**Background**

We sell parts for model aircraft, boats and small robot arms online. Our customers need a micro servo motor that turns a control arm to a commanded angle and replaces any 9 g class servo. Most returns come from stripped teeth after a blocked linkage, or from arms that don't suit the customer's model.

**Goals**

- Stall torque 0.157 N·m at 4.8 V; 60° in 0.12 s without load.
- Carry 0.35 kg at 15 mm from the axis in steady work, on 1.2 W.
- 180° of commanded travel, with end stops that survive full torque.
- Survive a short stall against a blocked linkage.
- Suit one-sided, two-sided and four-way linkages of 0.8 mm wire without extra orders.
- Let our returns desk open, check and close it undamaged.

**Constraints**

- 1,000,000 a year.
- Mass 9 g, without lead and loose fittings.
- Bay cut-out 23.2 x 12.6 mm, with a relief for the lead at one end. Two 2 mm screws, 27.8 mm apart, hold the servo. The output axis is 5.4 mm from the middle between them, toward the lead.
- At most 18 mm deep below the mounting face, and 17.5 mm high above it with an arm fitted.
- Output: the 20-tooth micro spline, 4.8 mm across, so that customers' own arms fit. They push arms on by hand with up to 30 N.
- Supply 4.8 to 6 V from the receiver. Command: a pulse every 20 ms, 1.5 ms for centre, full travel within 0.5 to 2.5 ms. The plug fits a three-pin 2.54 mm header with 0.64 mm pins.
- Dry use, 0 to 55 °C.
- The maker is a small-mechanism firm with toolmaking, moulding, presswork, turning, printing and assembly lines, and suppliers of motors, sensors, circuit boards, fasteners, springs, cable and packaging.

**Design reasoning**

**What the torque does inside a 23 mm box**

The bay fixes nearly everything outside, so I start with a body of 22.8 x 12.2 mm and ask what fits. The steady load is 0.35 x 9.81 x 0.015 = 0.052 N·m, a third of the stall torque. Stall is therefore the strength case and the steady load is the duty.

A micro brushed motor with a can 10 mm across, 8 mm over its flats and 12 mm long gives 0.9 mN·m at stall and 21,700 rpm free. For 60° in 0.12 s the output turns at 83 rpm, so I need about 261:1. At that ratio the motor offers 0.9 x 261 = 235 mN·m before losses. The gearing must pass on 67 % of it, or about 90 % per mesh over four meshes. That is plausible for greased plastic spur gears, but it has to be tested.

**Where the motor and the sensor go**

The output angle needs an absolute sensor. Counting motor turns would lose the position at every power-up. A potentiometer on its own geared axis would add backlash between what it reads and what the arm does. I put it directly under the output, turning one to one. Its 210° track covers the 192° between the stops.

With the motor lying lengthwise, 12 mm of motor and 10.5 mm of potentiometer make 22.5 mm, and there are only 20.6 mm between the end walls. Standing up, with its flats toward the ends, the motor takes 8 mm and both fit. All axes are then parallel, and spur gears do the whole job.

**Four meshes on two centre lines**

Three meshes would average 6.4:1. With a 7-tooth last pinion that means a 45-tooth wheel, and a 10 mm wheel then needs a module of about 0.22. Four meshes allow 0.4 at the output, with teeth nearly twice as thick. I choose 9:47, 10:38, 8:32 and 7:23, which multiply to 261.

A separate axis for each gear would stretch 5.6 + 6 + 6 + 6 = 23.6 mm from motor to output, longer than the body. So I interleave two stacks. Gears A and C run on a fixed pin, and gear B runs loose on the potentiometer's shaft under the output gear. Motor to output is then 11.6 mm, and every wheel stays within 10 mm.

The faces grow with the load: 0.9, 1.0, 1.9 and 3.7 mm. At stall the last mesh carries 0.157 / 0.0046 = 34 N. I estimate 57 MPa at the tooth root with one tooth carrying, against about 65 MPa yield for acetal. At room temperature that leaves a short stall in doubt. In steady work it is a third of that. Gear B's nylon pinion takes 157 x 7 / 23 / 4.8 = 10 N on a 1.9 mm face, or about 43 MPa at stall, near conditioned nylon's yield of about 45 MPa. Both heavily loaded pairs get steeper flanks (22.5° and 25°), and tooth thickness is shared so that the small pinion isn't the weak one.

Gear C and the output gear are moulded in acetal. The motor pinion and gears A and B are moulded in nylon, which fills their thin pinions. Nylon swells with damp, so those teeth are moulded 0.8 % small and conditioned in room air before fitting. The two pairs with nylon on both sides get more backlash and tip room.

**Holding the axes**

The 1.2 mm steel pin sees 34 / cos 25° = 38 N, 6.45 mm above its seat. Held only in the deck it would bend at 38 x 6.45 / 0.17 = 1,440 MPa and fail. So its top stands 1.5 mm deep in a socket in the top cover, which brings the stress down to about 400 MPa. The ISO 2338 pin is unhardened and may yield there, so it needs hardened steel. Its foot is pressed into a six-sided seat.

The output runs in a plain bush, 5 mm across and 2.1 mm long, that reaches down from the turret roof. Its lower end is pressed on the potentiometer's 1.3 mm brass shaft, which the deck guides. The shaft stays fully round for 1.3 mm inside the gear, so the flat starts beyond the section that bends most.

A 30 N push on an arm mustn't land on gear B. The shaft's tip stops on the floor of the output gear's bore, and gear B has 0.2 mm of end room. The push goes through shaft and potentiometer into two props that stand up from the bottom cover.

A lug above the output wheel meets two ribs in the top cover at 96° to either side. The controller turns back at 90°. The contact is 1.3 x 1.1 mm at 4.15 mm radius, so stall torque presses with 37.8 / 1.43 = 26 MPa, which ABS bears at room temperature.

**A case that opens in layers**

A case split lengthwise would put every bearing bore across the joint. I split it across the axes instead, at 4.8 and 16 mm above the base. The middle case carries the gear deck. Motor and potentiometer are pressed in from below, and the gears drop on from above. All three parts are injection moulded in tinted clear ABS with walls of 0.9 to 1.1 mm and 0.5° of draft. Lips, tongues and props set them to each other with 0.05 mm of play.

Snap hooks would save screws, but the returns desk has to open the case again. Four bought 1 x 20 mm thread-forming screws run from the base through the two lower parts and reach 4.8 mm into the top cover. Their heads sit in open corner notches.

The top cover also has the mounting ears, 2.5 mm thick, with 2.2 mm holes slotted out to the tips.

**Board and lead**

The board, 19.5 x 10 x 0.8 mm, lies under motor and potentiometer and is soldered straight to the motor's two terminals and the potentiometer's three legs. No loose wires are needed inside. It holds a controller, a 3.3 V regulator, a 1.8 A bridge and two resistors through which the controller reads the supply; the motor draws 0.65 A stalled at 4.8 V. The three-core lead is soldered at the far end and ends in a bought three-way socket at 2.54 mm pitch. It leaves through a notch in the bottom cover, where a 0.2 mm rib bites into the insulation. Two die-cut PET labels, 10.5 mm high, go on the middle case's broad sides.

**Arms for three kinds of linkage**

The bag holds a single, a double and a cross horn in acetal, a horn screw and two mounting screws. The horns' 1 mm holes for 0.8 mm wire start 5 mm out, at 2 mm pitch. The sockets are 0.03 mm tight on the spline, a push fit by hand.

**Assembly and service**

1. Press the pinion on the motor shaft, with an anvil behind the motor.
2. Press motor, potentiometer and pin into the middle case.
3. Drop on gears A, B and C, then press on the output gear over an anvil under the potentiometer's shaft. Grease.
4. Fit the top cover.
5. Solder the board with its lead, fit the bottom cover, drive the screws and stick on the labels.

For service, the four screws release both covers. The output gear then has to be pulled from its shaft before the other gears lift off. By now the board covers the shaft's tail, so no anvil reaches it, and the gear has to be pressed back with only the props behind the potentiometer. The labels stay on, because they fit on the middle case alone, which has 16 - 4.8 = 11.2 mm. At 13.6 mm high they would bridge the lower joint, and opening that one would mean peeling or cutting them.

**Check against the brief**

The model that follows doesn't have three changes yet: the wider gears, the faster winding and the hardened pin. All hold up its release, and so do the controller's stall cut-back and motor limit until their code is written and tested.

- **Stall torque 0.157 N·m:** to be tested; it needs 67 % through the gearing.
- **0.12 s per 60°:** missed by a little at 4.8 V. The motor's free speed alone gives 0.12 s, and gear friction slows it further. The motor needs a faster winding, by as much as a friction test shows; that eats into the 1.2 W and would load the teeth harder at stall, so the controller then has to lower its voltage limit while the output is slow, to hold the stall torque to 0.157 N·m at 4.8 V too.
- **0.35 kg at 15 mm:** met for torque, which takes only 52 / 235 = 22 % through the gearing; tooth fatigue at 57 / 3 = 19 MPa has to be worked out, and heat and wear in steady work are to be tested.
- **1.2 W in steady work:** to be tested. A third of the stall current is 0.217 A, or 1.04 W, plus friction and logic. A winding 10 % faster would make it 1.14 W. The 0.05 W drawn at rest then leaves next to nothing for friction, so losses in motor and gears have to come down.
- **180° and stops:** the stops at ±96° bear stall torque at room temperature, at 26 MPa against about 40; at 55 °C ABS yields near 30 MPa and the rotor's momentum adds a blow, so their stress has to be worked out for both, and lug and ribs enlarged if they yield; the ±90° of commanded travel is to be tested with the controller's code.
- **Short stall:** missed at 55 °C; to be tested at room temperature. The notch at the output gear's roots may peak near 80 MPa. A wire in the innermost hole also pulls with 157 / 5 = 31 N, which may bend the 1.3 mm brass shaft; its stress has to be worked out, and the shaft made of steel if brass yields. At 55 °C acetal yields near 50 MPa, below the 57 MPa at stall, and damp nylon near 30 MPa, below the 43 MPa on gear B's pinion. So gears B, C and the output need wider teeth; how wide, and whether gear A does too, has to be worked out, and it costs height and mass.
- **Linkages:** met with three horns and 1 mm holes for the 0.8 mm wire.
- **Opening and closing:** met for taking off both covers, with the labels in place; to be tested for the screws' renewed grip in the ABS, and where the output gear is pulled off and pressed back.
- **Mass 9 g:** to be tested. The parts drawn sum to a little over 8.5 g without lead and plug; the board's components, solder, grease and the wider gears come on top. Under 0.5 g is left for these, so they have to be added up, and the case thinned if they exceed it.
- **Bay:** met, at 22.8 mm long in 23.2 mm and 12.4 mm over the labels in 12.6 mm, with the output axis 5.4 mm from the middle.
- **Depth and height:** met as drawn, with 16 of 18 mm below the mounting face and 15.5 mm above it, horn screw included. That leaves 17.5 - 15.5 = 2 mm for the wider gears; whether they fit has to be worked out.
- **Spline, screw pitch and plug:** met, with 20 teeth on 4.8 mm, ear holes 27.8 mm apart and a 2.54 mm socket for 0.64 mm pins.
- **Push of 30 N:** to be tested; the props carry about 8 MPa.
- **4.8 to 6 V and the pulse:** to be tested. Travel takes 0.6 to 2.4 ms. At 6 V an unlimited stall would load the last teeth a quarter more, to about 71 MPa and past yield, so the controller holds the motor's mean voltage to 4.8 V whatever the supply. That code is still to be written.
- **0 to 55 °C:** missed at stall, where the last teeth yield at 55 °C; the rest is to be tested, above all the nylon pinion's grip when damp and warm.
- **1,000,000 a year:** not shown; mould cavities for 11 million mouldings and the lines' cycle times have to be worked out.

One weak spot stays open. With the motor held, I estimate about 3° of lash at the output; the sensor sees it but can't remove it. The buyer has to say how much is allowed; less takes closer bores and teeth. There is also no fuse, and a servo left stalled at full torque could overheat and burn before the host cuts the supply. That I can't accept, so the controller cuts the motor back to a third of its stall torque when the output stays stuck short of its angle. That still holds the steady load, with a ninth of the heat in the winding. A heat test has to set the delay, and show whether the motor bears that third for good and whether a bridge that fails switched on needs a thermal fuse.

design.py (build123d, millimetres) builds the pieces and their assembly, and ends with product, the parts list, where each made piece names the folder of its shop programs. Its other words: bodies: what moves as one, the first standing still; joins: how the copies of a body hold; joints: a tree, each at 0 in the pose drawn; couples: gears, screws, belts and cables; cables: drawn only; order: each copy with the way it comes from, and how far; show: about six seconds of the product at work; beside: lies by the product; yearly: how many are made in a year; spec: the ratings, loads, sizes and flows of such a product; drives: what moves each axis; tools: tool points with their payload; tolerances: datums, sizes and fits that matter, by piece. Part 1 of 2:

FILE: design.py
import math
from collections import namedtuple

from build123d import *


# The servo's own frame: z is the height above its base, x runs from the motor end to the lead end.

# Case
LENGTH = 22.8  # at the joints; body and ears are those of the 9 g micro servo bay
WIDTH = 12.2
CORNER_R = 0.6
EDGE_R = 0.25
INNER_R = 0.25
DRAFT = 0.5
WALL = 1
MIDDLE_WALL = 1.1
JOINT_Z = 4.8  # bottom cover to middle case
DECK_Z = 16  # middle case to top cover, and the ears' undersides
SHOULDER_Z = 22.5
TURRET_Z = 26.6
DECK_T = 1.1
ROOF_T = 0.9
TURRET_WALL = 0.9
TURRET_D = 11.8
SMALL_TURRET_D = 6
DIMPLE_D = 1.3  # the gate lies sunk in it
DIMPLE_DEEP = 0.1
DIMPLE_FROM_OUTPUT = 4.3
EAR_SPAN = 32.2
EAR_W = 11.8
EAR_T = 2.5
EAR_CORNER_R = 0.4
EAR_HOLE_PITCH = 27.8
EAR_HOLE_D = 2.2
EAR_SLOT_W = 1.2
EAR_EDGE_R = 0.2
EJECTOR_DEEP = 0.05  # round marks under the ears and the shoulder
EAR_EJECTOR = (13.6, 3.5, 1.5)  # x, y, diameter
SHOULDER_EJECTOR = (-7.5, 2.5, 2.5)
LABEL_L = 17.4
LABEL_H = 10.5
LABEL_T = 0.1
LABEL_R = 0.5
LABEL_Z = (JOINT_Z + DECK_Z) / 2  # on the middle case alone, clear of both joints

# What sets the three case parts to each other
PILOT_PLAY = 0.05
PILOT_T = 0.8
PILOT_H = 0.8
PILOT_LEAD = 0.3
END_LIP_L = 5
END_LIP_T = 1.2
SIDE_LIP_L = 1.6
SIDE_LIP_X = 7.6
TONGUE_W = 1.2
TONGUE_Y = 2.6

# Case screws, one in each corner
CASE_SCREW_D = 1
CASE_SCREW_L = 20
CASE_SCREW_PITCH = 0.3
CASE_SCREW_HEAD_D = 2
CASE_SCREW_HEAD_H = 0.75
SCREW_INSET = 1.4
SCREW_CLEAR_D = 1.3
SCREW_PILOT_D = 0.8
SCREW_SEAT_Z = 0.8
HEAD_ROOM_R = 1.1
POST_R = 1.4
POST_SLIT_W = 1.1
PLINTH_R = 2.2
SCREW_X = LENGTH / 2 - SCREW_INSET
SCREW_Y = WIDTH / 2 - SCREW_INSET
CORNERS = [(sx, sy) for sx in (1, -1) for sy in (1, -1)]
SCREWS = [(sx * SCREW_X, sy * SCREW_Y) for sx, sy in CORNERS]

# Gear train, 261 to 1 in all
# angle: the pressure angle. In modules: the pinion's tooth on its pitch circle, both addenda, the room under the tips, the backlash.
# The two loaded pairs have steep flanks and equally strong teeth; the two nylon pairs have room to swell by 2 % in all.
Mesh = namedtuple("Mesh", "module pinion wheel angle thickness pinion_addendum wheel_addendum clearance backlash")
MESH_A = Mesh(0.2, 9, 47, 20, 2.2, 1.5, 0.55, 0.35, 0.4)  # its backlash allows for the pinion's growth on the shaft
MESH_B = Mesh(0.25, 10, 38, 20, 2, 1.4, 0.7, 0.35, 0.3)
MESH_C = Mesh(0.3, 8, 32, 22.5, 1.9, 1.3, 0.65, 0.2, 0.12)
MESH_OUT = Mesh(0.4, 7, 23, 25, 1.8, 1.15, 0.65, 0.15, 0.08)
NYLON_SWELL = 0.008  # nylon teeth are moulded this much small, and are conditioned to size in room air before they are fitted
OUTPUT_X = LENGTH / 2 - 6
PIN_X = OUTPUT_X - MESH_OUT.module * (MESH_OUT.pinion + MESH_OUT.wheel) / 2
MOTOR_X = PIN_X - MESH_A.module * (MESH_A.pinion + MESH_A.wheel) / 2

# The two stacks
BORE_PLAY = 0.05
BORE_LEAD = 0.3
FLOAT = 0.05  # at each thrust face
WHEEL_GAP = 0.25  # between one wheel and the next above it
GEAR_GATE_R = 2.8  # the gate lies sunk in the wheel's underside
GEAR_GATE_SEAT = (1.1, 0.15)
GATE_GROOVE = (1.2, 0.2)  # in the deck, under the path of gear A's gate
TIP_ROOM = 0.2  # between the wheels and the scallops in the top cover
THRUST_D = 2.6
THRUST_H = 0.1
B_THRUST_R = 2.1  # a horseshoe on the deck carries gear B, and backs the potentiometer's shaft against the tooth forces
B_THRUST_ANGLE = 120
A_FACE, B_FACE, C_FACE, OUT_FACE = 0.9, 1, 1.9, 3.7
A_Z = DECK_Z + THRUST_H + FLOAT
B_Z = A_Z + A_FACE + WHEEL_GAP
C_Z = B_Z + B_FACE + WHEEL_GAP
OUT_Z = C_Z + C_FACE + WHEEL_GAP
A_LENGTH = C_Z - FLOAT - A_Z
B_END_GAP = 0.2  # the output stands on its shaft, clear of gear B
B_LENGTH = OUT_Z - B_END_GAP - B_Z
C_LENGTH = OUT_Z + OUT_FACE - C_Z
PINION_Z = 16.1
PINION_L = 2.2
PINION_CAP = 0.6  # closes the bore: the shaft's end stops on it, and the gate is in its middle
PINION_PRESS = 0.06  # holds it on the shaft, clear of gear C's wheel, also when the nylon is damp and warm; the flat drives it
PINION_LEAD = 0.1
CRUSH = 0.1  # across the crush ribs that grip the motor's nose and the potentiometer's tabs
CRUSH_RIB_R = 0.25
CRUSH_ROOM = 0.1  # across the seat beside the ribs
NOSE_RIBS = 6
PIN_D = 1.2
PIN_L = 12
PIN_Z = 14
PIN_PRESS = 0.04  # across the flats of its six-sided seat in the deck
PIN_PLAY = 0.01  # in the top cover's socket
PIN_BOSS_D = 3.1
PIN_FLOOR = 1.1
BORE_BAND = 0.07  # the closest that the moulds hold on a small bore
CLOSE_BAND = 0.08  # and on the pin's socket and the output's journal

# Output gear
OUT_FLOAT = 0.1
KEY_PRESS = 0.04  # on the potentiometer's shaft, round part and flat
BUSH_D = 5
BUSH_BOSS_D = 6.8  # the bush reaches down from the roof to the wheel
JOURNAL_PLAY = 0.08
BUSH_BAND = 0.1
JOURNAL_D = BUSH_D - JOURNAL_PLAY
SPLINE_D = 4.8  # the 20-tooth micro servo spline
SPLINE_ROOT_D = 4.3
SPLINE_TEETH = 20
SPLINE_Z = 26.9
SPLINE_TIP_Z = 29.7
SPLINE_LEAD = 0.3
HORN_PILOT_D = 1.7
HORN_PILOT_DEEP = 4.7
TRAVEL = 90  # to each side of the centre
STOP_ANGLE = 96
LUG_R = 4.8  # the lug above the wheel meets the cover's two stop ribs
LUG_HALF_ANGLE = 24
STOP_RIB_ANGLE = 22
NIB_R = 3.5  # two nibs under the wheel mark the centre position and take the gate; they stay clear of gear C
NIB_SIZE = (1, 0.9, 0.8)
NIB_ANGLE = 10
CEILING_Z = TURRET_Z - ROOF_T
BOSS_Z = OUT_Z + OUT_FACE + OUT_FLOAT  # undersides of the bush, the stop ribs and the pin's socket

# Motor, size M10
MOTOR_D = 10
MOTOR_ROOM = 0.3  # across the pocket's mouth
MOTOR_FLATS = 8
MOTOR_L = 12
MOTOR_CAN_T = 0.4
MOTOR_CAP_L = 1
MOTOR_NOSE_D = 3.6
MOTOR_NOSE_H = 1
MOTOR_BOSS_D = 4
MOTOR_BOSS_H = 1.1
MOTOR_SHAFT_D = 1
MOTOR_SHAFT_PLAY = 0.03
MOTOR_SHAFT_FLAT = 0.85  # across the flat that drives the pinion
MOTOR_TAB = (1, 0.25, 1.5)
MOTOR_TAB_Y = 3.6
MOTOR_VENT_D = 1.1
MOTOR_VENT_R = 3.2
MOTOR_VENT_ANGLES = (90, 245, 295)
MAGNET_ANGLE = 96
MOTOR_CRIMP = (1.4, 0.8)
ARMATURE_D = 6.2
ARMATURE_L = 6
ARMATURE_Z = -8
AIR_GAP = 0.2
RIB_T = 1.2  # two ribs hold the inner flat
RIB_Y = 2.5
RIB_PLAY = 0.06
UNDER_DECK_Z = DECK_Z - DECK_T
MOTOR_POSTS = [Pos(-SCREW_X, y) * Rot(0, 0, math.degrees(math.atan2(-y, MOTOR_X + SCREW_X))) for y in (SCREW_Y, -SCREW_Y)]  # each faces the motor

# Potentiometer
POT_BACK = 5.9  # from its axis to the side with the legs
POT_FRONT = 4.6
POT_W = 9.4
POT_H = 3.5
POT_CORNER = 2.2
POT_ROTOR_D = 7
POT_ROTOR_H = 2.2
POT_TAB = (2.4, 0.9)
POT_TAB_Y = 4.15
POT_SHAFT_D = 1.3
POT_SHAFT_FLAT = 1  # across the flat
POT_SHAFT_TIP_Z = 23.8  # the floor of the output gear's bore stops on it
POT_FLAT_Z = 22  # inside the output gear, so that the full round takes the bending
POT_COLLAR_Z = 17.1
POT_COLLAR_D = 2.1
POT_COLLAR_PLAY = 0.1  # in its own body; the deck guides it
POT_BUSH_D = POT_COLLAR_D + BORE_PLAY
POT_PROP = (2.6, 1.25)  # two props of the bottom cover stand under its body, and take the push that fits a horn
POT_PROP_LEAD = 0.2
POT_PROP_Y = WIDTH / 2 - WALL - POT_PROP[1]  # their inner faces
POT_LEG = (0.3, 0.6)
POT_LEG_X = -1
POT_LEG_PITCH = 2
POT_LEG_Z = 12.2
POT_LEG_TIP_Z = 1.5
POT_LEG_YS = [k * POT_LEG_PITCH for k in (-1, 0, 1)]

# Board
BOARD_T = 0.8
BOARD_W = 10
BOARD_X0, BOARD_X1 = -10.2, 9.3
BOARD_CORNER0, BOARD_CORNER1 = 2.4, 1.75
BOARD_BOSS_HOLE_D = 4.2
BOARD_TAB_HOLE_D = 1.2
BOARD_LEG_HOLE_D = 0.9
BOARD_LEAD_HOLE_D = 0.6
BOARD_FLOAT = 0.2
BOARD_NOTCH_ROOM = 0.15  # round the props
BOARD_NOTCH_W = POT_PROP[0] + 2 * BOARD_FLOAT
BOARD_NOTCH_Y = POT_PROP_Y - BOARD_NOTCH_ROOM
BOARD_NOTCH_R = 0.5
LEAD_PAD_X = 8
LEAD_PAD_PITCH = 1.5
BOARD_TOP_Z = UNDER_DECK_Z - MOTOR_L
BOARD_Z = BOARD_TOP_Z - BOARD_T

# Lead and plug
WIRE_D = 1.2
LEAD_NOTCH_W = 3.7
LEAD_GRIP = (0.5, 0.2)  # a rib in the notch bites into the insulation
LEAD_Z = JOINT_Z - WIRE_D / 2
PLUG_L, PLUG_W, PLUG_T = 12.5, 7.7, 2.6
PLUG_PITCH = 2.54  # mates with a 2.54 mm header of 0.64 mm square pins
PLUG_WALL = 0.4
PLUG_NOSE = 0.8
PLUG_ENTRY = 1
PLUG_FUNNEL = 1.9
PLUG_WINDOW = (7.4, 9)
PLUG_LATCH_X = 4.2
PLUG_LATCH_W = 1.1
PLUG_RELIEF = 0.2  # the walls between the latches stand back
PLUG_EJECTOR = (1.4, 2.5, 0.8)  # x, y, diameter
PLUG_WAY = PLUG_T - 2 * PLUG_WALL
PLUG_YS = [k * PLUG_PITCH for k in (-1, 0, 1)]
CONTACT_T = 0.2
CRIMP = (1, 4.5)

# Horns
HORN_HUB_D = 6.9
HORN_H = 3.9
HORN_T = 1.5
HORN_TIP_D = 3.8
HORN_ROOT_W = 5.6
HORN_REACH = 16.5
CROSS_LONG_REACH = 19
CROSS_SIDE_REACH = 8.5
CROSS_ROOT_W = 6.6
HORN_HOLE_D = 1  # for the pushrods
HORN_HOLE_FIRST = 5
HORN_HOLE_PITCH = 2
HORN_SOCKET_DEEP = 2.3  # takes the 20-tooth spline
HORN_SOCKET_PRESS = 0.03  # a push fit by hand
HORN_SCREW_HOLE_D = 2.6
HORN_RECESS_D = 4.7  # for the screw's head
HORN_RECESS_DEEP = 0.8

# Screws in the bag
BAG_SCREW_D = 2
BAG_SCREW_PITCH = 0.8
MOUNT_SCREW_L = 8
MOUNT_SCREW_POINT = 1.6
MOUNT_SCREW_HEAD_D = 3.7
MOUNT_SCREW_HEAD_H = 1.6
MOUNT_FLANGE_D = 4.8
MOUNT_FLANGE_T = 0.4
HORN_SCREW_L = 5
HORN_SCREW_POINT = 0.6
HORN_SCREW_HEAD_D = 3.3
HORN_SCREW_HEAD_H = 1

CROSS_HORN_AT = (6.4, -59.1, -80)
DOUBLE_HORN_AT = (17.7, -61.6, -107)
SINGLE_HORN_AT = (26.5, -65.2, -128)
MOUNT_SCREWS_AT = [(-23, -52.3, 66), (-19.7, -54.7, 85)]
HORN_SCREW_AT = (-16, -55.5, 109)
PLUG_AT = (49, -29, 5.8)
PLUG_HEADING, PLUG_RISE, PLUG_ROLL = -70, 17, 41
COIL = [
    (16, -3.5, 6.2, 10), (23.7, -2.1, 5.3, 5), (32.2, -3, 3.8, 0), (40, -4.8, 4.4, 0), (46.6, -8.1, 5, -5),
    (51.3, -13, 4.4, -5), (52.5, -19.9, 3, -15), (48.8, -27.9, 1.7, -30), (40.1, -34.3, 2.5, -5), (32.3, -35, 2.7, 5),
    (26, -32, 2.6, 0), (21.7, -25.6, 2.4, 0), (21.1, -17.2, 2, 0), (24.6, -10.6, 2.5, 0), (30.2, -6.3, 3.7, 10),
    (36.9, -5.6, 4.7, 10), (43.1, -7.6, 5.2, -5), (47.9, -12.1, 5, -5), (49.8, -18.9, 3.6, 10), (47.2, -25.7, 1.8, 30),
    (40.3, -31.9, 2.2, 15), (33, -32.8, 2.9, 0), (26.7, -29.7, 3.6, -15), (23, -23.6, 5.5, -30), (22.4, -15.8, 8.5, -50),
    (24.7, -8.3, 9.8, -50), (31.8, -0.6, 6.1, -25), (39.7, -1.9, 2.4, 15), (44.2, -8.2, 1.7, 45), (45.2, -19.6, 5.2, 55),
]

RPM = 21700  # of the motor without load, at 4.8 V
STALL_NM = 0.157
PAYLOAD_KG = 0.35  # 15 mm out on a horn: a third of the stall torque

UP = (Align.CENTER, Align.CENTER, Align.MIN)
DOWN = (Align.CENTER, Align.CENTER, Align.MAX)


def drawn_in(height):
    """How far a drafted wall leans in over that height."""
    return height * math.tan(math.radians(DRAFT))


def polar(radius, degrees):
    return (radius * math.cos(math.radians(degrees)), radius * math.sin(math.radians(degrees)))


def case_outline(inset=0):
    with BuildSketch(mode=Mode.PRIVATE) as outline:
        RectangleRounded(LENGTH - 2 * inset, WIDTH - 2 * inset, CORNER_R)
    return outline.sketch


def corner_blocks(radius):
    """Four blocks that fill the corners, each rounded about its screw."""
    with BuildSketch(mode=Mode.PRIVATE) as blocks:
        with Locations(*[(sx * (SCREW_X + radius), sy * (SCREW_Y + radius)) for sx, sy in CORNERS]):
            RectangleRounded(4 * radius, 4 * radius, radius)
    return blocks.sketch


def case_room(wall=WALL, post_r=POST_R):
    """The room inside the walls, between the four screw posts."""
    posts = corner_blocks(post_r)
    with BuildSketch(mode=Mode.PRIVATE) as room:
        Rectangle(LENGTH - 2 * wall, WIDTH - 2 * wall)
        add(posts, mode=Mode.SUBTRACT)
    return room.sketch


def motor_pocket():
    with BuildSketch(mode=Mode.PRIVATE) as pocket:
        with Locations((MOTOR_X, 0)):
            Circle((MOTOR_D + MOTOR_ROOM) / 2)
            Rectangle(MOTOR_FLATS + MOTOR_ROOM, WIDTH, mode=Mode.INTERSECT)
    return pocket.sketch


def post_slit():
    with BuildSketch(mode=Mode.PRIVATE) as slit:
        Rectangle(POST_R, POST_SLIT_W, align=(Align.MIN, Align.CENTER))
    return slit.sketch


def wheel_room(mesh, x):
    with BuildSketch(mode=Mode.PRIVATE) as room:
        with Locations((x, 0)):
            Circle(mesh.module * (mesh.wheel / 2 + mesh.wheel_addendum) + TIP_ROOM)
    return room.sketch


def turret_outline(inset=0):
    with BuildSketch(mode=Mode.PRIVATE) as outline:
        with Locations((OUTPUT_X, 0)):
            Circle(TURRET_D / 2 - inset)
        with Locations((PIN_X, 0)):
            Circle(SMALL_TURRET_D / 2 - inset)
    return outline.sketch


def drafted(outline, z, height, end_r=0):
    """A prism on that outline from z, up or down, whose sides lean in by the draft; end_r rounds its far end."""
    start = Plane((0, 0, z), z_dir=(0, 0, math.copysign(1, height)))
    with BuildPart(mode=Mode.PRIVATE) as prism:
        extrude(Pos(0, 0, z) * outline, amount=abs(height), dir=start.z_dir)
        draft(prism.faces().filter_by(Plane.XY, reverse=True), start, DRAFT)
        if end_r:
            fillet(prism.edges().group_by(Axis.Z)[-1 if height > 0 else 0], end_r)
    return prism.part


def sector(inner, outer, start, end):
    """A piece of a ring about the origin, between two angles."""
    middle = (start + end) / 2
    with BuildSketch(mode=Mode.PRIVATE) as piece:
        with BuildLine():
            ThreePointArc(*[polar(outer, a) for a in (start, middle, end)])
            Line(polar(outer, end), polar(inner, end))
            ThreePointArc(*[polar(inner, a) for a in (end, middle, start)])
            Line(polar(inner, start), polar(outer, start))
        make_face()
    return piece.sketch


def gear_outline(mesh, teeth, thickness, addendum, dedendum, first):
    """Involute spur teeth; each root is one arc, tangent to both flanks. The middle of one tooth lies at the angle first."""
    alpha = math.radians(mesh.angle)
    pitch_r = mesh.module * teeth / 2
    base_r = pitch_r * math.cos(alpha)
    tip_r, root_r = pitch_r + mesh.module * addendum, pitch_r - mesh.module * dedendum
    step = 360 / teeth

    def roll(radius):
        return math.acos(min(base_r / radius, 1))

    def half_angle(radius):
        return math.degrees((thickness - mesh.backlash / 2) / teeth + (math.tan(alpha) - alpha) - (math.tan(roll(radius)) - roll(radius)))

    def arc_bottom(radius):
        """How deep an arc reaches that leaves the flanks at that radius."""
        gap = math.radians(step / 2 - half_angle(radius))
        return radius * (math.cos(gap) - math.sin(gap) * math.tan(math.pi / 4 - (roll(radius) + gap) / 2))

    foot_r = min((root_r + mesh.module * k / 500 for k in range(500)), key=lambda r: abs(arc_bottom(r) - root_r))
    radii = [foot_r + (tip_r - foot_r) * (k / 5) ** 1.5 for k in range(6)]
    foot, tip = half_angle(foot_r), half_angle(tip_r)
    with BuildSketch(mode=Mode.PRIVATE) as outline:
        with BuildLine(mode=Mode.PRIVATE) as tooth:
            for side in (-1, 1):
                Spline(*[polar(r, side * half_angle(r)) for r in radii])
            ThreePointArc(polar(tip_r, -tip), polar(tip_r, 0), polar(tip_r, tip))
            ThreePointArc(polar(foot_r, foot), polar(root_r, step / 2), polar(foot_r, step - foot))
        make_face([edge.rotate(Axis.Z, first + k * step) for k in range(teeth) for edge in tooth.edges()])
    return outline.sketch


def in_nylon(mesh):
    """The teeth as they leave the mould, dry."""
    return mesh._replace(module=mesh.module / (1 + NYLON_SWELL))


def pinion_outline(mesh, toward):
    """A tooth points at its wheel."""
    return gear_outline(mesh, mesh.pinion, mesh.thickness, mesh.pinion_addendum, mesh.wheel_addendum + mesh.clearance, toward)


def wheel_outline(mesh, toward):
    """A gap faces its pinion."""
    return gear_outline(mesh, mesh.wheel, math.pi - mesh.thickness, mesh.wheel_addendum, mesh.pinion_addendum + mesh.clearance, toward + 180 / mesh.wheel)


def spline_outline(press=0):
    step = 360 / SPLINE_TEETH
    tip_r, root_r = (SPLINE_D - press) / 2, (SPLINE_ROOT_D - press) / 2
    tooth = [(root_r, -0.4), (tip_r, -0.1), (tip_r, 0.1), (root_r, 0.4)]
    with BuildSketch(mode=Mode.PRIVATE) as outline:
        Polygon(*[polar(r, (k + part) * step) for k in range(SPLINE_TEETH) for r, part in tooth], align=None)
    return outline.sketch


def flatted_shaft(diameter, across, press=0):
    """The section of a shaft with one flat, or of the bore that is pressed on it."""
    with BuildSketch(mode=Mode.PRIVATE) as section:
        Circle((diameter - press) / 2)
        with Locations((across - (diameter + press) / 2, 0)):
            Rectangle(diameter, 2 * diameter, align=(Align.MIN, Align.CENTER), mode=Mode.SUBTRACT)
    return section.sketch


def motor_outline(inset=0):
    with BuildSketch(mode=Mode.PRIVATE) as outline:
        Circle(MOTOR_D / 2 - inset)
        Rectangle(MOTOR_FLATS - 2 * inset, MOTOR_D + 1, mode=Mode.INTERSECT)
    return outline.sketch


def lead_in(diameter, size, direction=1, mode=Mode.SUBTRACT):
    """Chamfers the mouth of a hole that runs up (1) or down (-1) from the present locations."""
    wide, narrow = diameter / 2 + size / 2, diameter / 2
    if direction > 0:
        Cone(wide, narrow, size, align=UP, mode=mode)
    else:
        Cone(narrow, wide, size, align=DOWN, mode=mode)


def make_top_cover():
    """z = 0 is its joint with the middle case."""
    shoulder, top, ceiling = SHOULDER_Z - DECK_Z, TURRET_Z - DECK_Z, CEILING_Z - DECK_Z
    boss_z = BOSS_Z - DECK_Z
    stop = STOP_ANGLE + LUG_HALF_ANGLE
    with BuildPart() as cover:
        # ears
        with BuildSketch():
            RectangleRounded(EAR_SPAN, EAR_W, EAR_CORNER_R)
        extrude(amount=EAR_T)
        fillet(cover.edges().group_by(Axis.Z)[-1], EAR_EDGE_R)
        with BuildSketch():
            with GridLocations(EAR_HOLE_PITCH, 0, 2, 1):
                Circle(EAR_HOLE_D / 2)
            with GridLocations(EAR_SPAN, 0, 2, 1):
                Rectangle(EAR_SPAN - EAR_HOLE_PITCH, EAR_SLOT_W)
        extrude(amount=EAR_T, mode=Mode.SUBTRACT)
        add(drafted(case_outline(), 0, shoulder, EDGE_R))
        # turrets
        add(drafted(turret_outline(), shoulder - EDGE_R, top - shoulder + EDGE_R, EDGE_R))
        with Locations((OUTPUT_X - DIMPLE_FROM_OUTPUT, 0, top)):
            Cone(DIMPLE_D / 2 - DIMPLE_DEEP, DIMPLE_D / 2, DIMPLE_DEEP, align=DOWN, mode=Mode.SUBTRACT)
        # room for the gears
        add(drafted(case_room(), 0, shoulder - WALL, INNER_R), mode=Mode.SUBTRACT)
        add(drafted(turret_outline(TURRET_WALL), shoulder - WALL - INNER_R, ceiling - shoulder + WALL + INNER_R, INNER_R), mode=Mode.SUBTRACT)
        # scallops in the walls beside gears B and C
        add(drafted(wheel_room(MESH_B, OUTPUT_X), 0, C_Z + WHEEL_GAP - DECK_Z), mode=Mode.SUBTRACT)
        add(drafted(wheel_room(MESH_C, PIN_X), 0, shoulder - WALL), mode=Mode.SUBTRACT)
        # ejector marks
        with GridLocations(2 * EAR_EJECTOR[0], 2 * EAR_EJECTOR[1], 2, 2):
            Cylinder(EAR_EJECTOR[2] / 2, EJECTOR_DEEP, align=UP, mode=Mode.SUBTRACT)
        with Locations(*[(SHOULDER_EJECTOR[0], side * SHOULDER_EJECTOR[1], shoulder - WALL) for side in (1, -1)]):
            Cylinder(SHOULDER_EJECTOR[2] / 2, EJECTOR_DEEP, align=UP, mode=Mode.SUBTRACT)
        # stop ribs, from the bush to the turret's wall
        for start in (stop, -stop - STOP_RIB_ANGLE):
            rib = sector((BUSH_D + BUSH_BOSS_D) / 4, (TURRET_D - WALL) / 2, start, start + STOP_RIB_ANGLE)
            extrude(Pos(OUTPUT_X, 0, boss_z) * rib, amount=ceiling - boss_z, dir=(0, 0, 1))
        # the output's bush
        with Locations((OUTPUT_X, 0, boss_z)):
            Cylinder(BUSH_BOSS_D / 2, ceiling - boss_z, align=UP)
            Cylinder(BUSH_D / 2, top - boss_z, align=UP, mode=Mode.SUBTRACT)
            lead_in(BUSH_D, BORE_LEAD)
        # socket for the pin
        with Locations((PIN_X, 0, boss_z)):
            Cylinder(PIN_BOSS_D / 2, ceiling - boss_z, align=UP)
            Cylinder((PIN_D + PIN_PLAY) / 2, PIN_Z + PIN_L + FLOAT - BOSS_Z, align=UP, mode=Mode.SUBTRACT)
            lead_in(PIN_D + PIN_PLAY, BORE_LEAD)
        # pilot holes of the case screws
        with Locations(*SCREWS):
            Cylinder(SCREW_PILOT_D / 2, shoulder - WALL, align=UP, mode=Mode.SUBTRACT)
            lead_in(SCREW_PILOT_D, BORE_LEAD)
    return cover.part


def make_middle_case():
    """z = 0 is its joint with the bottom cover; the gear deck is on top."""
    height = DECK_Z - JOINT_Z
    under = height - DECK_T
    pin_foot = PIN_Z - JOINT_Z
    rib_x = MOTOR_X + MOTOR_FLATS / 2 + RIB_PLAY + RIB_T / 2
    inner_x, inner_y = LENGTH / 2 - WALL - PILOT_PLAY, WIDTH / 2 - WALL - PILOT_PLAY
    with BuildPart() as case:
        extrude(case_outline(), amount=height, taper=DRAFT)
        # lips that set the top cover
        with BuildSketch(Plane.XY.offset(height)):
            with GridLocations(2 * inner_x - END_LIP_T, 0, 2, 1):
                Rectangle(END_LIP_T, END_LIP_L)
            with GridLocations(2 * SIDE_LIP_X, 2 * inner_y - PILOT_T, 2, 2):
                Rectangle(SIDE_LIP_L, PILOT_T)
        extrude(amount=PILOT_H)
        tops = case.edges().group_by(Axis.Z)[-1]
        chamfer([e for e in tops if abs(e.center().X) > inner_x - 0.1 or abs(e.center().Y) > inner_y - 0.1], PILOT_LEAD)
        add(drafted(case_room(MIDDLE_WALL), 0, under, INNER_R), mode=Mode.SUBTRACT)
        add(drafted(motor_pocket(), 0, under), mode=Mode.SUBTRACT)
        # ribs beside the motor
        with BuildSketch(mode=Mode.PRIVATE) as rib:
            Rectangle(RIB_T, (WIDTH - WALL) / 2 - RIB_Y)
        with Locations((rib_x, 0)):
            with GridLocations(0, (WIDTH - WALL) / 2 + RIB_Y, 1, 2):
                add(drafted(rib.sketch, under, -under))
        # six-sided seat into which the gear pin is pressed
        with Locations((PIN_X, 0, height)):
            Cylinder(PIN_BOSS_D / 2, height - pin_foot + PIN_FLOOR, align=DOWN)
        with Locations((PIN_X, 0, height + THRUST_H)):
            Cylinder(THRUST_D / 2, THRUST_H, align=DOWN)
            lead_in(PIN_D - PIN_PRESS, BORE_LEAD, -1)
        with BuildSketch(Plane.XY.offset(pin_foot)):
            with Locations((PIN_X, 0)):
                RegularPolygon((PIN_D - PIN_PRESS) / 2, 6, major_radius=False)
        extrude(amount=height + THRUST_H - pin_foot, mode=Mode.SUBTRACT)
        # groove under gear A's gate, thrust face under gear B
        with BuildSketch(Plane.XY.offset(height)):
            with Locations((PIN_X, 0)):
                Circle(GEAR_GATE_R + GATE_GROOVE[0] / 2)
                Circle(GEAR_GATE_R - GATE_GROOVE[0] / 2, mode=Mode.SUBTRACT)
        extrude(amount=-GATE_GROOVE[1], mode=Mode.SUBTRACT)
        horseshoe = sector(POT_BUSH_D / 2, B_THRUST_R, -B_THRUST_ANGLE, B_THRUST_ANGLE)
        extrude(Pos(OUTPUT_X, 0, height) * horseshoe, amount=B_Z - FLOAT - DECK_Z, dir=(0, 0, 1))
        # bush of the potentiometer's shaft; ribbed seats of its tabs and of the motor's nose
        with BuildSketch(Plane.XY.offset(under)):
            with Locations((OUTPUT_X, 0)):
                Circle(POT_BUSH_D / 2)
                with GridLocations(0, 2 * POT_TAB_Y, 1, 2):
                    Rectangle(POT_TAB[0] + CRUSH_ROOM, POT_TAB[1] + CRUSH_ROOM)
                with GridLocations(POT_TAB[0] - CRUSH + 2 * CRUSH_RIB_R, 2 * POT_TAB_Y, 2, 2):
                    Circle(CRUSH_RIB_R, mode=Mode.SUBTRACT)
            with Locations((MOTOR_X, 0)):
                Circle((MOTOR_NOSE_D + CRUSH_ROOM) / 2)
                with PolarLocations((MOTOR_NOSE_D - CRUSH) / 2 + CRUSH_RIB_R, NOSE_RIBS):
                    Circle(CRUSH_RIB_R, mode=Mode.SUBTRACT)
        extrude(amount=DECK_T, mode=Mode.SUBTRACT)
        for x, diameter in ((MOTOR_X, MOTOR_NOSE_D - CRUSH), (OUTPUT_X, POT_BUSH_D)):
            with Locations((x, 0, under)):
                lead_in(diameter, BORE_LEAD)
        # screw holes; the two beside the motor are open to its pocket
        with Locations(*SCREWS):
            Cone(SCREW_CLEAR_D / 2, SCREW_CLEAR_D / 2 - drawn_in(height), height, align=UP, mode=Mode.SUBTRACT)
        with Locations(*MOTOR_POSTS):
            add(drafted(post_slit(), 0, under), mode=Mode.SUBTRACT)
    return case.part


def pot_prop():
    """A rib on the bottom cover's side wall, which goes on up inside the middle case."""
    wide, top = POT_PROP[0], UNDER_DECK_Z - POT_H - FLOAT
    lean = drawn_in(JOINT_Z - WALL)
    outer = WIDTH / 2 - MIDDLE_WALL - PILOT_PLAY
    with BuildPart(mode=Mode.PRIVATE) as prop:
        with BuildSketch(Plane.XY.offset(WALL)):
            with Locations((0, POT_PROP_Y)):
                Rectangle(wide, POT_PROP[1] + WALL / 2, align=(Align.CENTER, Align.MIN))
        extrude(amount=JOINT_Z - WALL, taper=DRAFT)
        with BuildSketch(Plane.XY.offset(JOINT_Z)):
            with Locations((0, POT_PROP_Y + lean)):
                Rectangle(wide - 2 * lean, outer - POT_PROP_Y - lean, align=(Align.CENTER, Align.MIN))
        extrude(amount=top - JOINT_Z, taper=DRAFT)
        chamfer(prop.edges().group_by(Axis.Z)[-1].sort_by(Axis.Y)[-1], POT_PROP_LEAD)
    return prop.part


def make_bottom_cover():
    """z = 0 is the servo's base."""
    joint = Plane.XY.offset(JOINT_Z)
    plinth = BOARD_Z - BOARD_FLOAT
    inner_x = LENGTH / 2 - MIDDLE_WALL - PILOT_PLAY
    with BuildPart() as cover:
        add(drafted(case_outline(), JOINT_Z, -JOINT_Z, EDGE_R))
        # the room steps in at four plinths, which lie under the board's corners
        add(drafted(case_room(), JOINT_Z, plinth - JOINT_Z), mode=Mode.SUBTRACT)
        add(drafted(motor_pocket(), JOINT_Z, plinth - JOINT_Z), mode=Mode.SUBTRACT)
        add(drafted(case_room(WALL + drawn_in(JOINT_Z - plinth), PLINTH_R), plinth, WALL - plinth, INNER_R), mode=Mode.SUBTRACT)
        # two tongues that set it in the middle case
        with BuildSketch(Plane.XY.offset(WALL)):
            with Locations(*[(inner_x, sy * (TONGUE_Y + TONGUE_W / 4)) for sy in (1, -1)]):
                Rectangle(2 * PILOT_T, 1.5 * TONGUE_W)
        extrude(amount=JOINT_Z - WALL, taper=DRAFT)
        with BuildSketch(joint):
            with Locations(*[(inner_x, sy * (TONGUE_Y + drawn_in(JOINT_Z - WALL))) for sy in (1, -1)]):
                Rectangle(PILOT_T - drawn_in(JOINT_Z - WALL), TONGUE_W, align=(Align.MAX, Align.CENTER))
        extrude(amount=PILOT_H)
        chamfer(cover.edges().group_by(Axis.Z)[-1].group_by(Axis.X)[-1], PILOT_LEAD)
        # two props under the potentiometer
        for turn in (0, 180):
            add(Pos(OUTPUT_X, 0) * Rot(0, 0, turn) * pot_prop())
        # the notch that pinches the lead
        with Locations((LENGTH / 2, 0, JOINT_Z)):
            Box(4 * WALL, LEAD_NOTCH_W, WIRE_D, align=DOWN, mode=Mode.SUBTRACT)
        with Locations(((LENGTH - WALL) / 2, 0, JOINT_Z - WIRE_D)):
            Box(LEAD_GRIP[0], LEAD_NOTCH_W, LEAD_GRIP[1], align=UP)
        # the gate lies sunk in the base
        Cone(DIMPLE_D / 2, DIMPLE_D / 2 - DIMPLE_DEEP, DIMPLE_DEEP, align=UP, mode=Mode.SUBTRACT)
        # open corners for the screws' heads
        extrude(corner_blocks(HEAD_ROOM_R), amount=SCREW_SEAT_Z, mode=Mode.SUBTRACT)
        with Locations(*SCREWS):
            Cylinder(SCREW_CLEAR_D / 2, JOINT_Z, align=UP, mode=Mode.SUBTRACT)
        # above the plinths, the two holes beside the motor are open to its pocket
        with Locations(*MOTOR_POSTS):
            add(drafted(post_slit(), JOINT_Z, plinth - JOINT_Z), mode=Mode.SUBTRACT)
    return cover.part


def make_label():
    with BuildPart() as label:
        with BuildSketch():
            RectangleRounded(LABEL_L, LABEL_H, LABEL_R)
        extrude(amount=LABEL_T)
    return label.part


def compound_gear(driven, face, driving, length, axle_d, toward_pinion, toward_wheel):
    """A wheel on z = 0 with the next mesh's pinion standing on it."""
    with BuildPart() as gear:
        extrude(wheel_outline(driven, toward_pinion), amount=face, dir=(0, 0, 1))
        extrude(Plane.XY.offset(face) * pinion_outline(driving, toward_wheel), amount=length - face, dir=(0, 0, 1))
        Cylinder((axle_d + BORE_PLAY) / 2, length, align=UP, mode=Mode.SUBTRACT)
        lead_in(axle_d + BORE_PLAY, BORE_LEAD)
        with Locations((0, GEAR_GATE_R)):
            Cylinder(GEAR_GATE_SEAT[0] / 2, GEAR_GATE_SEAT[1], align=UP, mode=Mode.SUBTRACT)
    return gear.part


def make_gear_a():
    return compound_gear(in_nylon(MESH_A), A_FACE, in_nylon(MESH_B), A_LENGTH, PIN_D, 180, 0)


def make_gear_b():
    return compound_gear(in_nylon(MESH_B), B_FACE, in_nylon(MESH_C), B_LENGTH, POT_SHAFT_D, 180, 180)


def make_gear_c():
    return compound_gear(MESH_C, C_FACE, MESH_OUT, C_LENGTH, PIN_D, 0, 0)


def make_motor_pinion():
    with BuildPart() as pinion:
        extrude(pinion_outline(in_nylon(MESH_A), 0), amount=PINION_L, dir=(0, 0, 1))
        extrude(flatted_shaft(MOTOR_SHAFT_D, MOTOR_SHAFT_FLAT, PINION_PRESS), amount=PINION_L - PINION_CAP, dir=(0, 0, 1), mode=Mode.SUBTRACT)
        lead_in(MOTOR_SHAFT_D - PINION_PRESS, PINION_LEAD)
    return pinion.part


def make_output_gear():
    """z = 0 is the underside of its wheel."""
    lug_top = CEILING_Z - OUT_FLOAT - OUT_Z
    neck, tip = SPLINE_Z - OUT_Z, SPLINE_TIP_Z - OUT_Z
    with BuildPart() as gear:
        Cylinder(JOURNAL_D / 2, neck, align=UP)
        chamfer(gear.edges().group_by(Axis.Z)[-1], (JOURNAL_D - SPLINE_D) / 3)
        extrude(Plane.XY.offset(neck) * spline_outline(), amount=tip - neck, dir=(0, 0, 1))
        with BuildSketch(Plane.XZ):
            Polygon((SPLINE_D / 2 - SPLINE_LEAD, tip), (SPLINE_D / 2 + SPLINE_LEAD, tip - 2 * SPLINE_LEAD), (SPLINE_D / 2 + SPLINE_LEAD, tip), align=None)
        revolve(axis=Axis.Z, mode=Mode.SUBTRACT)
        extrude(wheel_outline(MESH_OUT, 180), amount=OUT_FACE, dir=(0, 0, 1))
        # stop lug above the wheel, on teeth that never mesh; nibs below
        extrude(sector(BUSH_BOSS_D / 2 + OUT_FLOAT, LUG_R, -LUG_HALF_ANGLE, LUG_HALF_ANGLE), amount=lug_top, dir=(0, 0, 1))
        with PolarLocations(NIB_R, 2, -NIB_ANGLE, 4 * NIB_ANGLE):
            Box(*NIB_SIZE, align=DOWN)
        # bore for the potentiometer's shaft: round, then D-shaped
        Cylinder((POT_SHAFT_D - KEY_PRESS) / 2, POT_FLAT_Z + 2 * FLOAT - OUT_Z, align=UP, mode=Mode.SUBTRACT)
        extrude(flatted_shaft(POT_SHAFT_D, POT_SHAFT_FLAT, KEY_PRESS), amount=POT_SHAFT_TIP_Z - OUT_Z, dir=(0, 0, 1), mode=Mode.SUBTRACT)
        lead_in(POT_SHAFT_D - KEY_PRESS, BORE_LEAD)
        # pilot hole for the horn screw
        with Locations((0, 0, tip)):
            Cylinder(HORN_PILOT_D / 2, HORN_PILOT_DEEP, align=DOWN, mode=Mode.SUBTRACT)
            lead_in(HORN_PILOT_D, BORE_LEAD, -1)
    return gear.part


def horn(arms):
    """Arms on z = 0 with the splined hub above them; each arm is (angle, reach, width at the hub)."""
    tip_r = HORN_TIP_D / 2
    with BuildPart() as part:
        with BuildSketch():
            for angle, reach, root in arms:
                with Locations(Rot(0, 0, angle)):
                    Polygon((0, -root / 2), (reach - tip_r, -tip_r), (reach - tip_r, tip_r), (0, root / 2), align=None)
                with Locations(polar(reach - tip_r, angle)):
                    Circle(tip_r)
                with Locations(*[polar(r, angle) for r in range(HORN_HOLE_FIRST, int(reach - HORN_HOLE_D) + 1, HORN_HOLE_PITCH)]):
                    Circle(HORN_HOLE_D / 2, mode=Mode.SUBTRACT)
        extrude(amount=HORN_T)
        Cone(HORN_HUB_D / 2, HORN_HUB_D / 2 - drawn_in(HORN_H), HORN_H, align=UP)
        extrude(Plane.XY.offset(HORN_H) * spline_outline(HORN_SOCKET_PRESS), amount=HORN_SOCKET_DEEP, dir=(0, 0, -1), mode=Mode.SUBTRACT)
        with Locations((0, 0, HORN_H)):
            Cone(SPLINE_ROOT_D / 2, SPLINE_ROOT_D / 2 + 1.5 * SPLINE_LEAD, SPLINE_LEAD, align=DOWN, mode=Mode.SUBTRACT)
        Cylinder(HORN_RECESS_D / 2, HORN_RECESS_DEEP, align=UP, mode=Mode.SUBTRACT)
        Cylinder(HORN_SCREW_HOLE_D / 2, HORN_H, align=UP, mode=Mode.SUBTRACT)
    return part.part


def make_single_horn():
    return horn([(0, HORN_REACH, HORN_ROOT_W)])


def make_double_horn():
    return horn([(angle, HORN_REACH, HORN_ROOT_W) for angle in (0, 180)])


def make_cross_horn():
    sides = [(angle, CROSS_SIDE_REACH, HORN_TIP_D) for angle in (90, 270)]
    return horn([(0, CROSS_LONG_REACH, CROSS_ROOT_W), (180, HORN_REACH, CROSS_ROOT_W), *sides])


def make_board():
    """The bare board, in the servo's x and y."""
    with BuildPart() as board:
        with BuildSketch() as outline:
            with Locations(((BOARD_X0 + BOARD_X1) / 2, 0)):
                Rectangle(BOARD_X1 - BOARD_X0, BOARD_W)
            chamfer(outline.vertices().group_by(Axis.X)[0], BOARD_CORNER0)
            chamfer(outline.vertices().group_by(Axis.X)[-1], BOARD_CORNER1)
            with Locations(*[(OUTPUT_X, side * BOARD_W / 2) for side in (1, -1)]):
                RectangleRounded(BOARD_NOTCH_W, BOARD_W - 2 * BOARD_NOTCH_Y, BOARD_NOTCH_R, mode=Mode.SUBTRACT)
        extrude(amount=BOARD_T)
        with Locations((MOTOR_X, 0)):
            Hole(BOARD_BOSS_HOLE_D / 2)
            with GridLocations(0, 2 * MOTOR_TAB_Y, 1, 2):
                Hole(BOARD_TAB_HOLE_D / 2)
        with Locations(*[(POT_LEG_X, y) for y in POT_LEG_YS]):
            Hole(BOARD_LEG_HOLE_D / 2)
        with Locations((LEAD_PAD_X, 0)):
            with GridLocations(0, LEAD_PAD_PITCH, 1, 3):
                Hole(BOARD_LEAD_HOLE_D / 2)
    return board.part


# The motor's parts share one origin: the middle of the can's front.

def make_motor_can():
    """The drawn can with its two magnets."""
    length = MOTOR_L - MOTOR_CAP_L
    with BuildPart() as can:
        extrude(motor_outline(), amount=-length)
        fillet(can.edges().group_by(Axis.Z)[-1], MOTOR_CAN_T)
        extrude(Plane.XY.offset(-MOTOR_CAN_T) * motor_outline(MOTOR_CAN_T), amount=-length, mode=Mode.SUBTRACT)
        for middle in (90, 270):
            magnet = sector(ARMATURE_D / 2 + AIR_GAP, (MOTOR_D - MOTOR_CAN_T) / 2, middle - MAGNET_ANGLE / 2, middle + MAGNET_ANGLE / 2)
            extrude(Plane.XY.offset(ARMATURE_Z) * magnet, amount=ARMATURE_L, dir=(0, 0, 1))
        Hole(MOTOR_NOSE_D / 2 - MOTOR_CAN_T, MOTOR_CAN_T)
        with Locations(*[polar(MOTOR_VENT_R, a) for a in MOTOR_VENT_ANGLES]):
            Hole(MOTOR_VENT_D / 2, MOTOR_CAN_T)
        with Locations((0, 0, -length)):
            Box(MOTOR_D, *MOTOR_CRIMP, align=UP, mode=Mode.SUBTRACT)
    return can.part


def make_motor_bush():
    with BuildPart() as bush:
        Cylinder(MOTOR_NOSE_D / 2, MOTOR_NOSE_H, align=UP)
        Cylinder(MOTOR_NOSE_D / 2 - MOTOR_CAN_T, 2 * MOTOR_CAN_T, align=DOWN)
        Hole((MOTOR_SHAFT_D + MOTOR_SHAFT_PLAY) / 2)
    return bush.part


def make_motor_end_cap():
    with BuildPart() as cap:
        extrude(Plane.XY.offset(-MOTOR_L) * motor_outline(), amount=MOTOR_CAP_L)
        extrude(Plane.XY.offset(MOTOR_CAP_L - MOTOR_L) * motor_outline(MOTOR_CAN_T), amount=MOTOR_CRIMP[1])
        with Locations((0, 0, MOTOR_CAP_L - MOTOR_L)):
            Box(MOTOR_FLATS, *MOTOR_CRIMP, align=UP)
        with Locations((0, 0, -MOTOR_L)):
            Cylinder(MOTOR_BOSS_D / 2, MOTOR_BOSS_H, align=DOWN)
            Cylinder((MOTOR_SHAFT_D + MOTOR_SHAFT_PLAY) / 2, MOTOR_L, align=UP, mode=Mode.SUBTRACT)
            with GridLocations(0, 2 * MOTOR_TAB_Y, 1, 2):
                Box(*MOTOR_TAB[:2], MOTOR_CAP_L, align=UP, mode=Mode.SUBTRACT)
    return cap.part


def make_motor_tab():
    """z = 0 is the back of the end cap."""
    with BuildPart() as tab:
        with Locations((0, 0, MOTOR_CAP_L)):
            Box(*MOTOR_TAB[:2], MOTOR_CAP_L + MOTOR_TAB[2], align=DOWN)
    return tab.part


def make_motor_rotor():
    """Three-pole armature with its commutator and shaft, which has a flat for the pinion."""
    tip = PINION_Z + PINION_L - PINION_CAP - UNDER_DECK_Z
    flat_z = MOTOR_NOSE_H + FLOAT
    with BuildPart() as rotor:
        with Locations((0, 0, tip)):
            Cylinder(MOTOR_SHAFT_D / 2, tip + MOTOR_L - FLOAT, align=DOWN)
        chamfer(rotor.edges().group_by(Axis.Z)[-1], BORE_LEAD, 2 * PINION_LEAD)
        with Locations((MOTOR_SHAFT_FLAT - MOTOR_SHAFT_D / 2, 0, flat_z)):
            Box(MOTOR_SHAFT_D, MOTOR_SHAFT_D, tip, align=(Align.MIN, Align.CENTER, Align.MIN), mode=Mode.SUBTRACT)
        with BuildSketch(Plane.XY.offset(ARMATURE_Z)):
            Circle(ARMATURE_D / 2)
            with PolarLocations(ARMATURE_D / 2, 3):
                Rectangle(ARMATURE_D / 2, MOTOR_SHAFT_D, mode=Mode.SUBTRACT)
        extrude(amount=ARMATURE_L)
        with Locations((0, 0, MOTOR_CAP_L + MOTOR_CRIMP[1] + 2 * FLOAT - MOTOR_L)):
            Cylinder(MOTOR_SHAFT_D, MOTOR_L - MOTOR_CAP_L - MOTOR_CRIMP[1] - 2 * MOTOR_CAN_T - 4 * FLOAT, align=UP)
    return rotor.part


# The potentiometer's parts share one origin: where its axis meets the underside of the deck.

def make_pot_body():
    with BuildPart() as body:
        with BuildSketch() as outline:
            with Locations(((POT_FRONT - POT_BACK) / 2, 0)):
                Rectangle(POT_FRONT + POT_BACK, POT_W)
            chamfer(outline.vertices().group_by(Axis.X)[-1], POT_CORNER)
        extrude(amount=-POT_H)
        with GridLocations(0, 2 * POT_TAB_Y, 1, 2):
            Box(*POT_TAB, DECK_T, align=UP)
        chamfer(body.edges().group_by(Axis.Z)[-1].filter_by(Axis.Y), PILOT_LEAD)
        Cylinder(POT_ROTOR_D / 2 + FLOAT, POT_ROTOR_H + FLOAT, align=DOWN, mode=Mode.SUBTRACT)
        Hole((POT_COLLAR_D + POT_COLLAR_PLAY) / 2)
        # relief for the boss under the gear pin
        with Locations((PIN_X - OUTPUT_X, 0)):
            Cylinder(PIN_BOSS_D / 2 + 4 * FLOAT, UNDER_DECK_Z - PIN_Z + PIN_FLOOR + 4 * FLOAT, align=DOWN, mode=Mode.SUBTRACT)
    return body.part


def make_pot_rotor():
    """The disc that carries the wiper; it bears on the body's floor when the output is pushed in."""
    with BuildPart() as rotor:
        with Locations((0, 0, -POT_ROTOR_H)):
            Cylinder(POT_ROTOR_D / 2, POT_ROTOR_H - 2 * OUT_FLOAT, align=UP)
        Hole(POT_COLLAR_D / 2)
    return rotor.part


def make_pot_shaft():
    collar, step, tip = (z - UNDER_DECK_Z for z in (POT_COLLAR_Z, POT_FLAT_Z, POT_SHAFT_TIP_Z))
    with BuildPart() as shaft:
        extrude(flatted_shaft(POT_SHAFT_D, POT_SHAFT_FLAT), amount=tip, dir=(0, 0, 1))
        with BuildSketch(Plane.XZ):
            Polygon((POT_SHAFT_D / 2 - BORE_LEAD / 2, tip), (POT_SHAFT_D / 2 + BORE_LEAD / 2, tip - 2 * BORE_LEAD), (POT_SHAFT_D / 2 + BORE_LEAD / 2, tip), align=None)
        revolve(axis=Axis.Z, mode=Mode.SUBTRACT)
        chamfer(shaft.edges().group_by(Axis.Z)[-1].filter_by(GeomType.LINE), BORE_LEAD / 3)
        Cylinder(POT_SHAFT_D / 2, step, align=UP)
        with Locations((0, 0, collar)):
            Cylinder(POT_COLLAR_D / 2, collar + POT_H, align=DOWN)
    return shaft.part


def make_pot_leg():
    """Its long part runs down the z axis; its short part comes out of the body at z = 0."""
    thick, wide = POT_LEG
    with BuildPart() as leg:
        Box(thick, wide, POT_LEG_Z - POT_LEG_TIP_Z, align=DOWN)
        with Locations((-thick / 2, 0)):
            Box(OUTPUT_X - POT_BACK - POT_LEG_X + thick / 2, wide, thick, align=(Align.MIN, Align.CENTER, Align.MIN))
    return leg.part


def make_gear_pin():
    with BuildPart() as pin:
        Cylinder(PIN_D / 2, PIN_L, align=UP)
        chamfer(pin.edges().filter_by(GeomType.CIRCLE), PIN_D / 10)
    return pin.part


def cross_screw(diameter, length, point, head_d, head_h, flange=None):
    """A pan-head screw with a cross recess: the head bears on z = 0 and the shank points down."""
    with BuildPart() as screw:
        Cylinder(head_d / 2, head_h, align=UP)
        fillet(screw.edges().group_by(Axis.Z)[-1], 0.6 * head_h)
        if flange:
            Cylinder(flange[0] / 2, flange[1], align=UP)
        Cylinder(diameter / 2, length - point, align=DOWN)
        with Locations((0, 0, point - length)):
            Cone(diameter / 2 - point / 2, diameter / 2, point, align=DOWN)
        for plane in (Plane.XZ, Plane.YZ):
            with BuildSketch(plane):
                Polygon((-0.34 * head_d, head_h), (-0.08 * head_d, 0.2 * head_h), (0.08 * head_d, 0.2 * head_h), (0.34 * head_d, head_h), align=None)
            extrude(amount=0.08 * head_d, both=True, mode=Mode.SUBTRACT)
        with Locations((0, 0, head_h)):
            Cone(0.05 * head_d, 0.2 * head_d, 0.8 * head_h, align=DOWN, mode=Mode.SUBTRACT)
    return screw.part


def make_case_screw():
    return cross_screw(CASE_SCREW_D, CASE_SCREW_L, CASE_SCREW_PITCH, CASE_SCREW_HEAD_D, CASE_SCREW_HEAD_H)


def make_mounting_screw():
    return cross_screw(BAG_SCREW_D, MOUNT_SCREW_L, MOUNT_SCREW_POINT, MOUNT_SCREW_HEAD_D, MOUNT_SCREW_HEAD_H, (MOUNT_FLANGE_D, MOUNT_FLANGE_T))


def make_horn_screw():
    return cross_screw(BAG_SCREW_D, HORN_SCREW_L, HORN_SCREW_POINT, HORN_SCREW_HEAD_D, HORN_SCREW_HEAD_H)

def make_plug_housing():
    """The wires enter at x = 0; the latches are on the underside."""
    along = (Align.MIN, Align.CENTER, Align.CENTER)
    under = (Align.MIN, Align.CENTER, Align.MIN)
    with BuildPart() as housing:
        Box(PLUG_L, PLUG_W, PLUG_T, align=along)
        with Locations(*[(0, y, 0) for y in PLUG_YS]):
            Box(PLUG_L - PLUG_NOSE, PLUG_WAY, PLUG_WAY, align=along, mode=Mode.SUBTRACT)
            Box(PLUG_L, PLUG_ENTRY, PLUG_ENTRY, align=along, mode=Mode.SUBTRACT)
            with Locations((PLUG_LATCH_X, 0, -PLUG_T / 2)):
                Box(PLUG_WINDOW[1] - PLUG_LATCH_X, PLUG_WAY, PLUG_WALL, align=under, mode=Mode.SUBTRACT)
                Box(PLUG_WINDOW[0] - PLUG_LATCH_X, PLUG_LATCH_W, PLUG_WALL, align=under)
            with Locations((PLUG_WINDOW[0] - PLUG_WALL, 0, -PLUG_WAY / 2)):
                Box(PLUG_WALL, PLUG_LATCH_W, PLUG_WALL, align=under)
        # the walls between and beside the latches stand back
        with Locations(*[(PLUG_LATCH_X, k * PLUG_PITCH, -PLUG_T / 2) for k in (-1.5, -0.5, 0.5, 1.5)]):
            Box(PLUG_WINDOW[1] - PLUG_LATCH_X, PLUG_PITCH - PLUG_LATCH_W, PLUG_RELIEF, align=under, mode=Mode.SUBTRACT)
        with Locations(*[(PLUG_EJECTOR[0], side * PLUG_EJECTOR[1], PLUG_T / 2) for side in (1, -1)]):
            Cylinder(PLUG_EJECTOR[2] / 2, EJECTOR_DEEP, align=DOWN, mode=Mode.SUBTRACT)
        with BuildSketch(Plane.YZ.offset(PLUG_L)):
            with GridLocations(PLUG_PITCH, 0, 3, 1):
                Rectangle(PLUG_FUNNEL, PLUG_FUNNEL)
        extrude(amount=(PLUG_ENTRY - PLUG_FUNNEL) / 2, taper=45, mode=Mode.SUBTRACT)
    return housing.part


def make_plug_contact():
    """A box socket, a spine and a crimp barrel, in the housing's frame."""
    along = (Align.MIN, Align.CENTER, Align.CENTER)
    end = PLUG_L - PLUG_NOSE
    with BuildPart() as contact:
        with Locations((CRIMP[0], 0, PLUG_WAY / 2)):
            Box(end - CRIMP[0], PLUG_ENTRY, CONTACT_T, align=(Align.MIN, Align.CENTER, Align.MAX))
        with Locations((PLUG_WINDOW[0], 0)):
            Box(end - PLUG_WINDOW[0], PLUG_WAY, PLUG_WAY, align=along)
            Box(end - PLUG_WINDOW[0], PLUG_ENTRY, PLUG_ENTRY, align=along, mode=Mode.SUBTRACT)
        with BuildSketch(Plane.YZ.offset(CRIMP[0])):
            Circle((PLUG_WAY - CONTACT_T / 2) / 2)
            Circle(WIRE_D / 2, mode=Mode.SUBTRACT)
        extrude(amount=CRIMP[1] - CRIMP[0])
    return contact.part


SERVO = Pos(0, 0, WIDTH / 2 + LABEL_T + drawn_in(JOINT_Z - LABEL_Z + LABEL_H / 2)) * Rot(90, 0, 0)
MOTOR = SERVO * Pos(MOTOR_X, 0, UNDER_DECK_Z)
POT = SERVO * Pos(OUTPUT_X, 0, UNDER_DECK_Z)
PLUG = Pos(*PLUG_AT) * Rot(0, 0, PLUG_HEADING) * Rot(0, -PLUG_RISE, 0) * Rot(PLUG_ROLL, 0, 0)


def point(frame, x, y, z):
    return list((frame * Pos(x, y, z)).position)


def way(frame, x, y, z):
    return list((Vector(*point(frame, x, y, z)) - frame.position).normalized())


def on_table(x, y, heading):
    return Pos(x, y, 0) * Rot(0, 0, heading)


def fallen(place, rim_d, shank):
    tilt = math.atan((rim_d - BAG_SCREW_D) / 2 / shank)
    return on_table(*place) * Pos(0, 0, rim_d / 2 * math.cos(tilt)) * Rot(0, math.degrees(tilt) - 90, 0) * Rot(0, 0, 40)


def core(side):
    start = point(SERVO, LEAD_PAD_X - WIRE_D / 2, side * LEAD_PAD_PITCH, BOARD_TOP_Z + WIRE_D / 2)
    notch = point(SERVO, LENGTH / 2 - WALL / 2, side * WIRE_D, LEAD_Z)
    mouth, crimp = (point(PLUG, x, side * PLUG_PITCH, 0) for x in (0, CRIMP[1]))
    middle = [Vector(*notch), *(Vector(*p[:3]) for p in COIL), PLUG.position]
    stations = [(start, way(SERVO, 1, -side * 0.15, 0.3)), (notch, way(SERVO, 1, 0, 0))]
    for before, here, after, (*_, lean) in zip(middle, middle[1:], middle[2:], COIL):
        ahead = ((after - here).normalized() + (here - before).normalized()).normalized()
        left = Vector(0, 0, 1).cross(ahead).normalized()
        across = ahead.cross(left) * math.cos(math.radians(lean)) + left * math.sin(math.radians(lean))
        stations.append((list(here + across * side * WIRE_D), list(ahead)))
    stations += [(mouth, way(PLUG, 1, 0, 0)), (crimp, way(PLUG, 1, 0, 0))]
    return [["case", at, direction] for at, direction in stations]
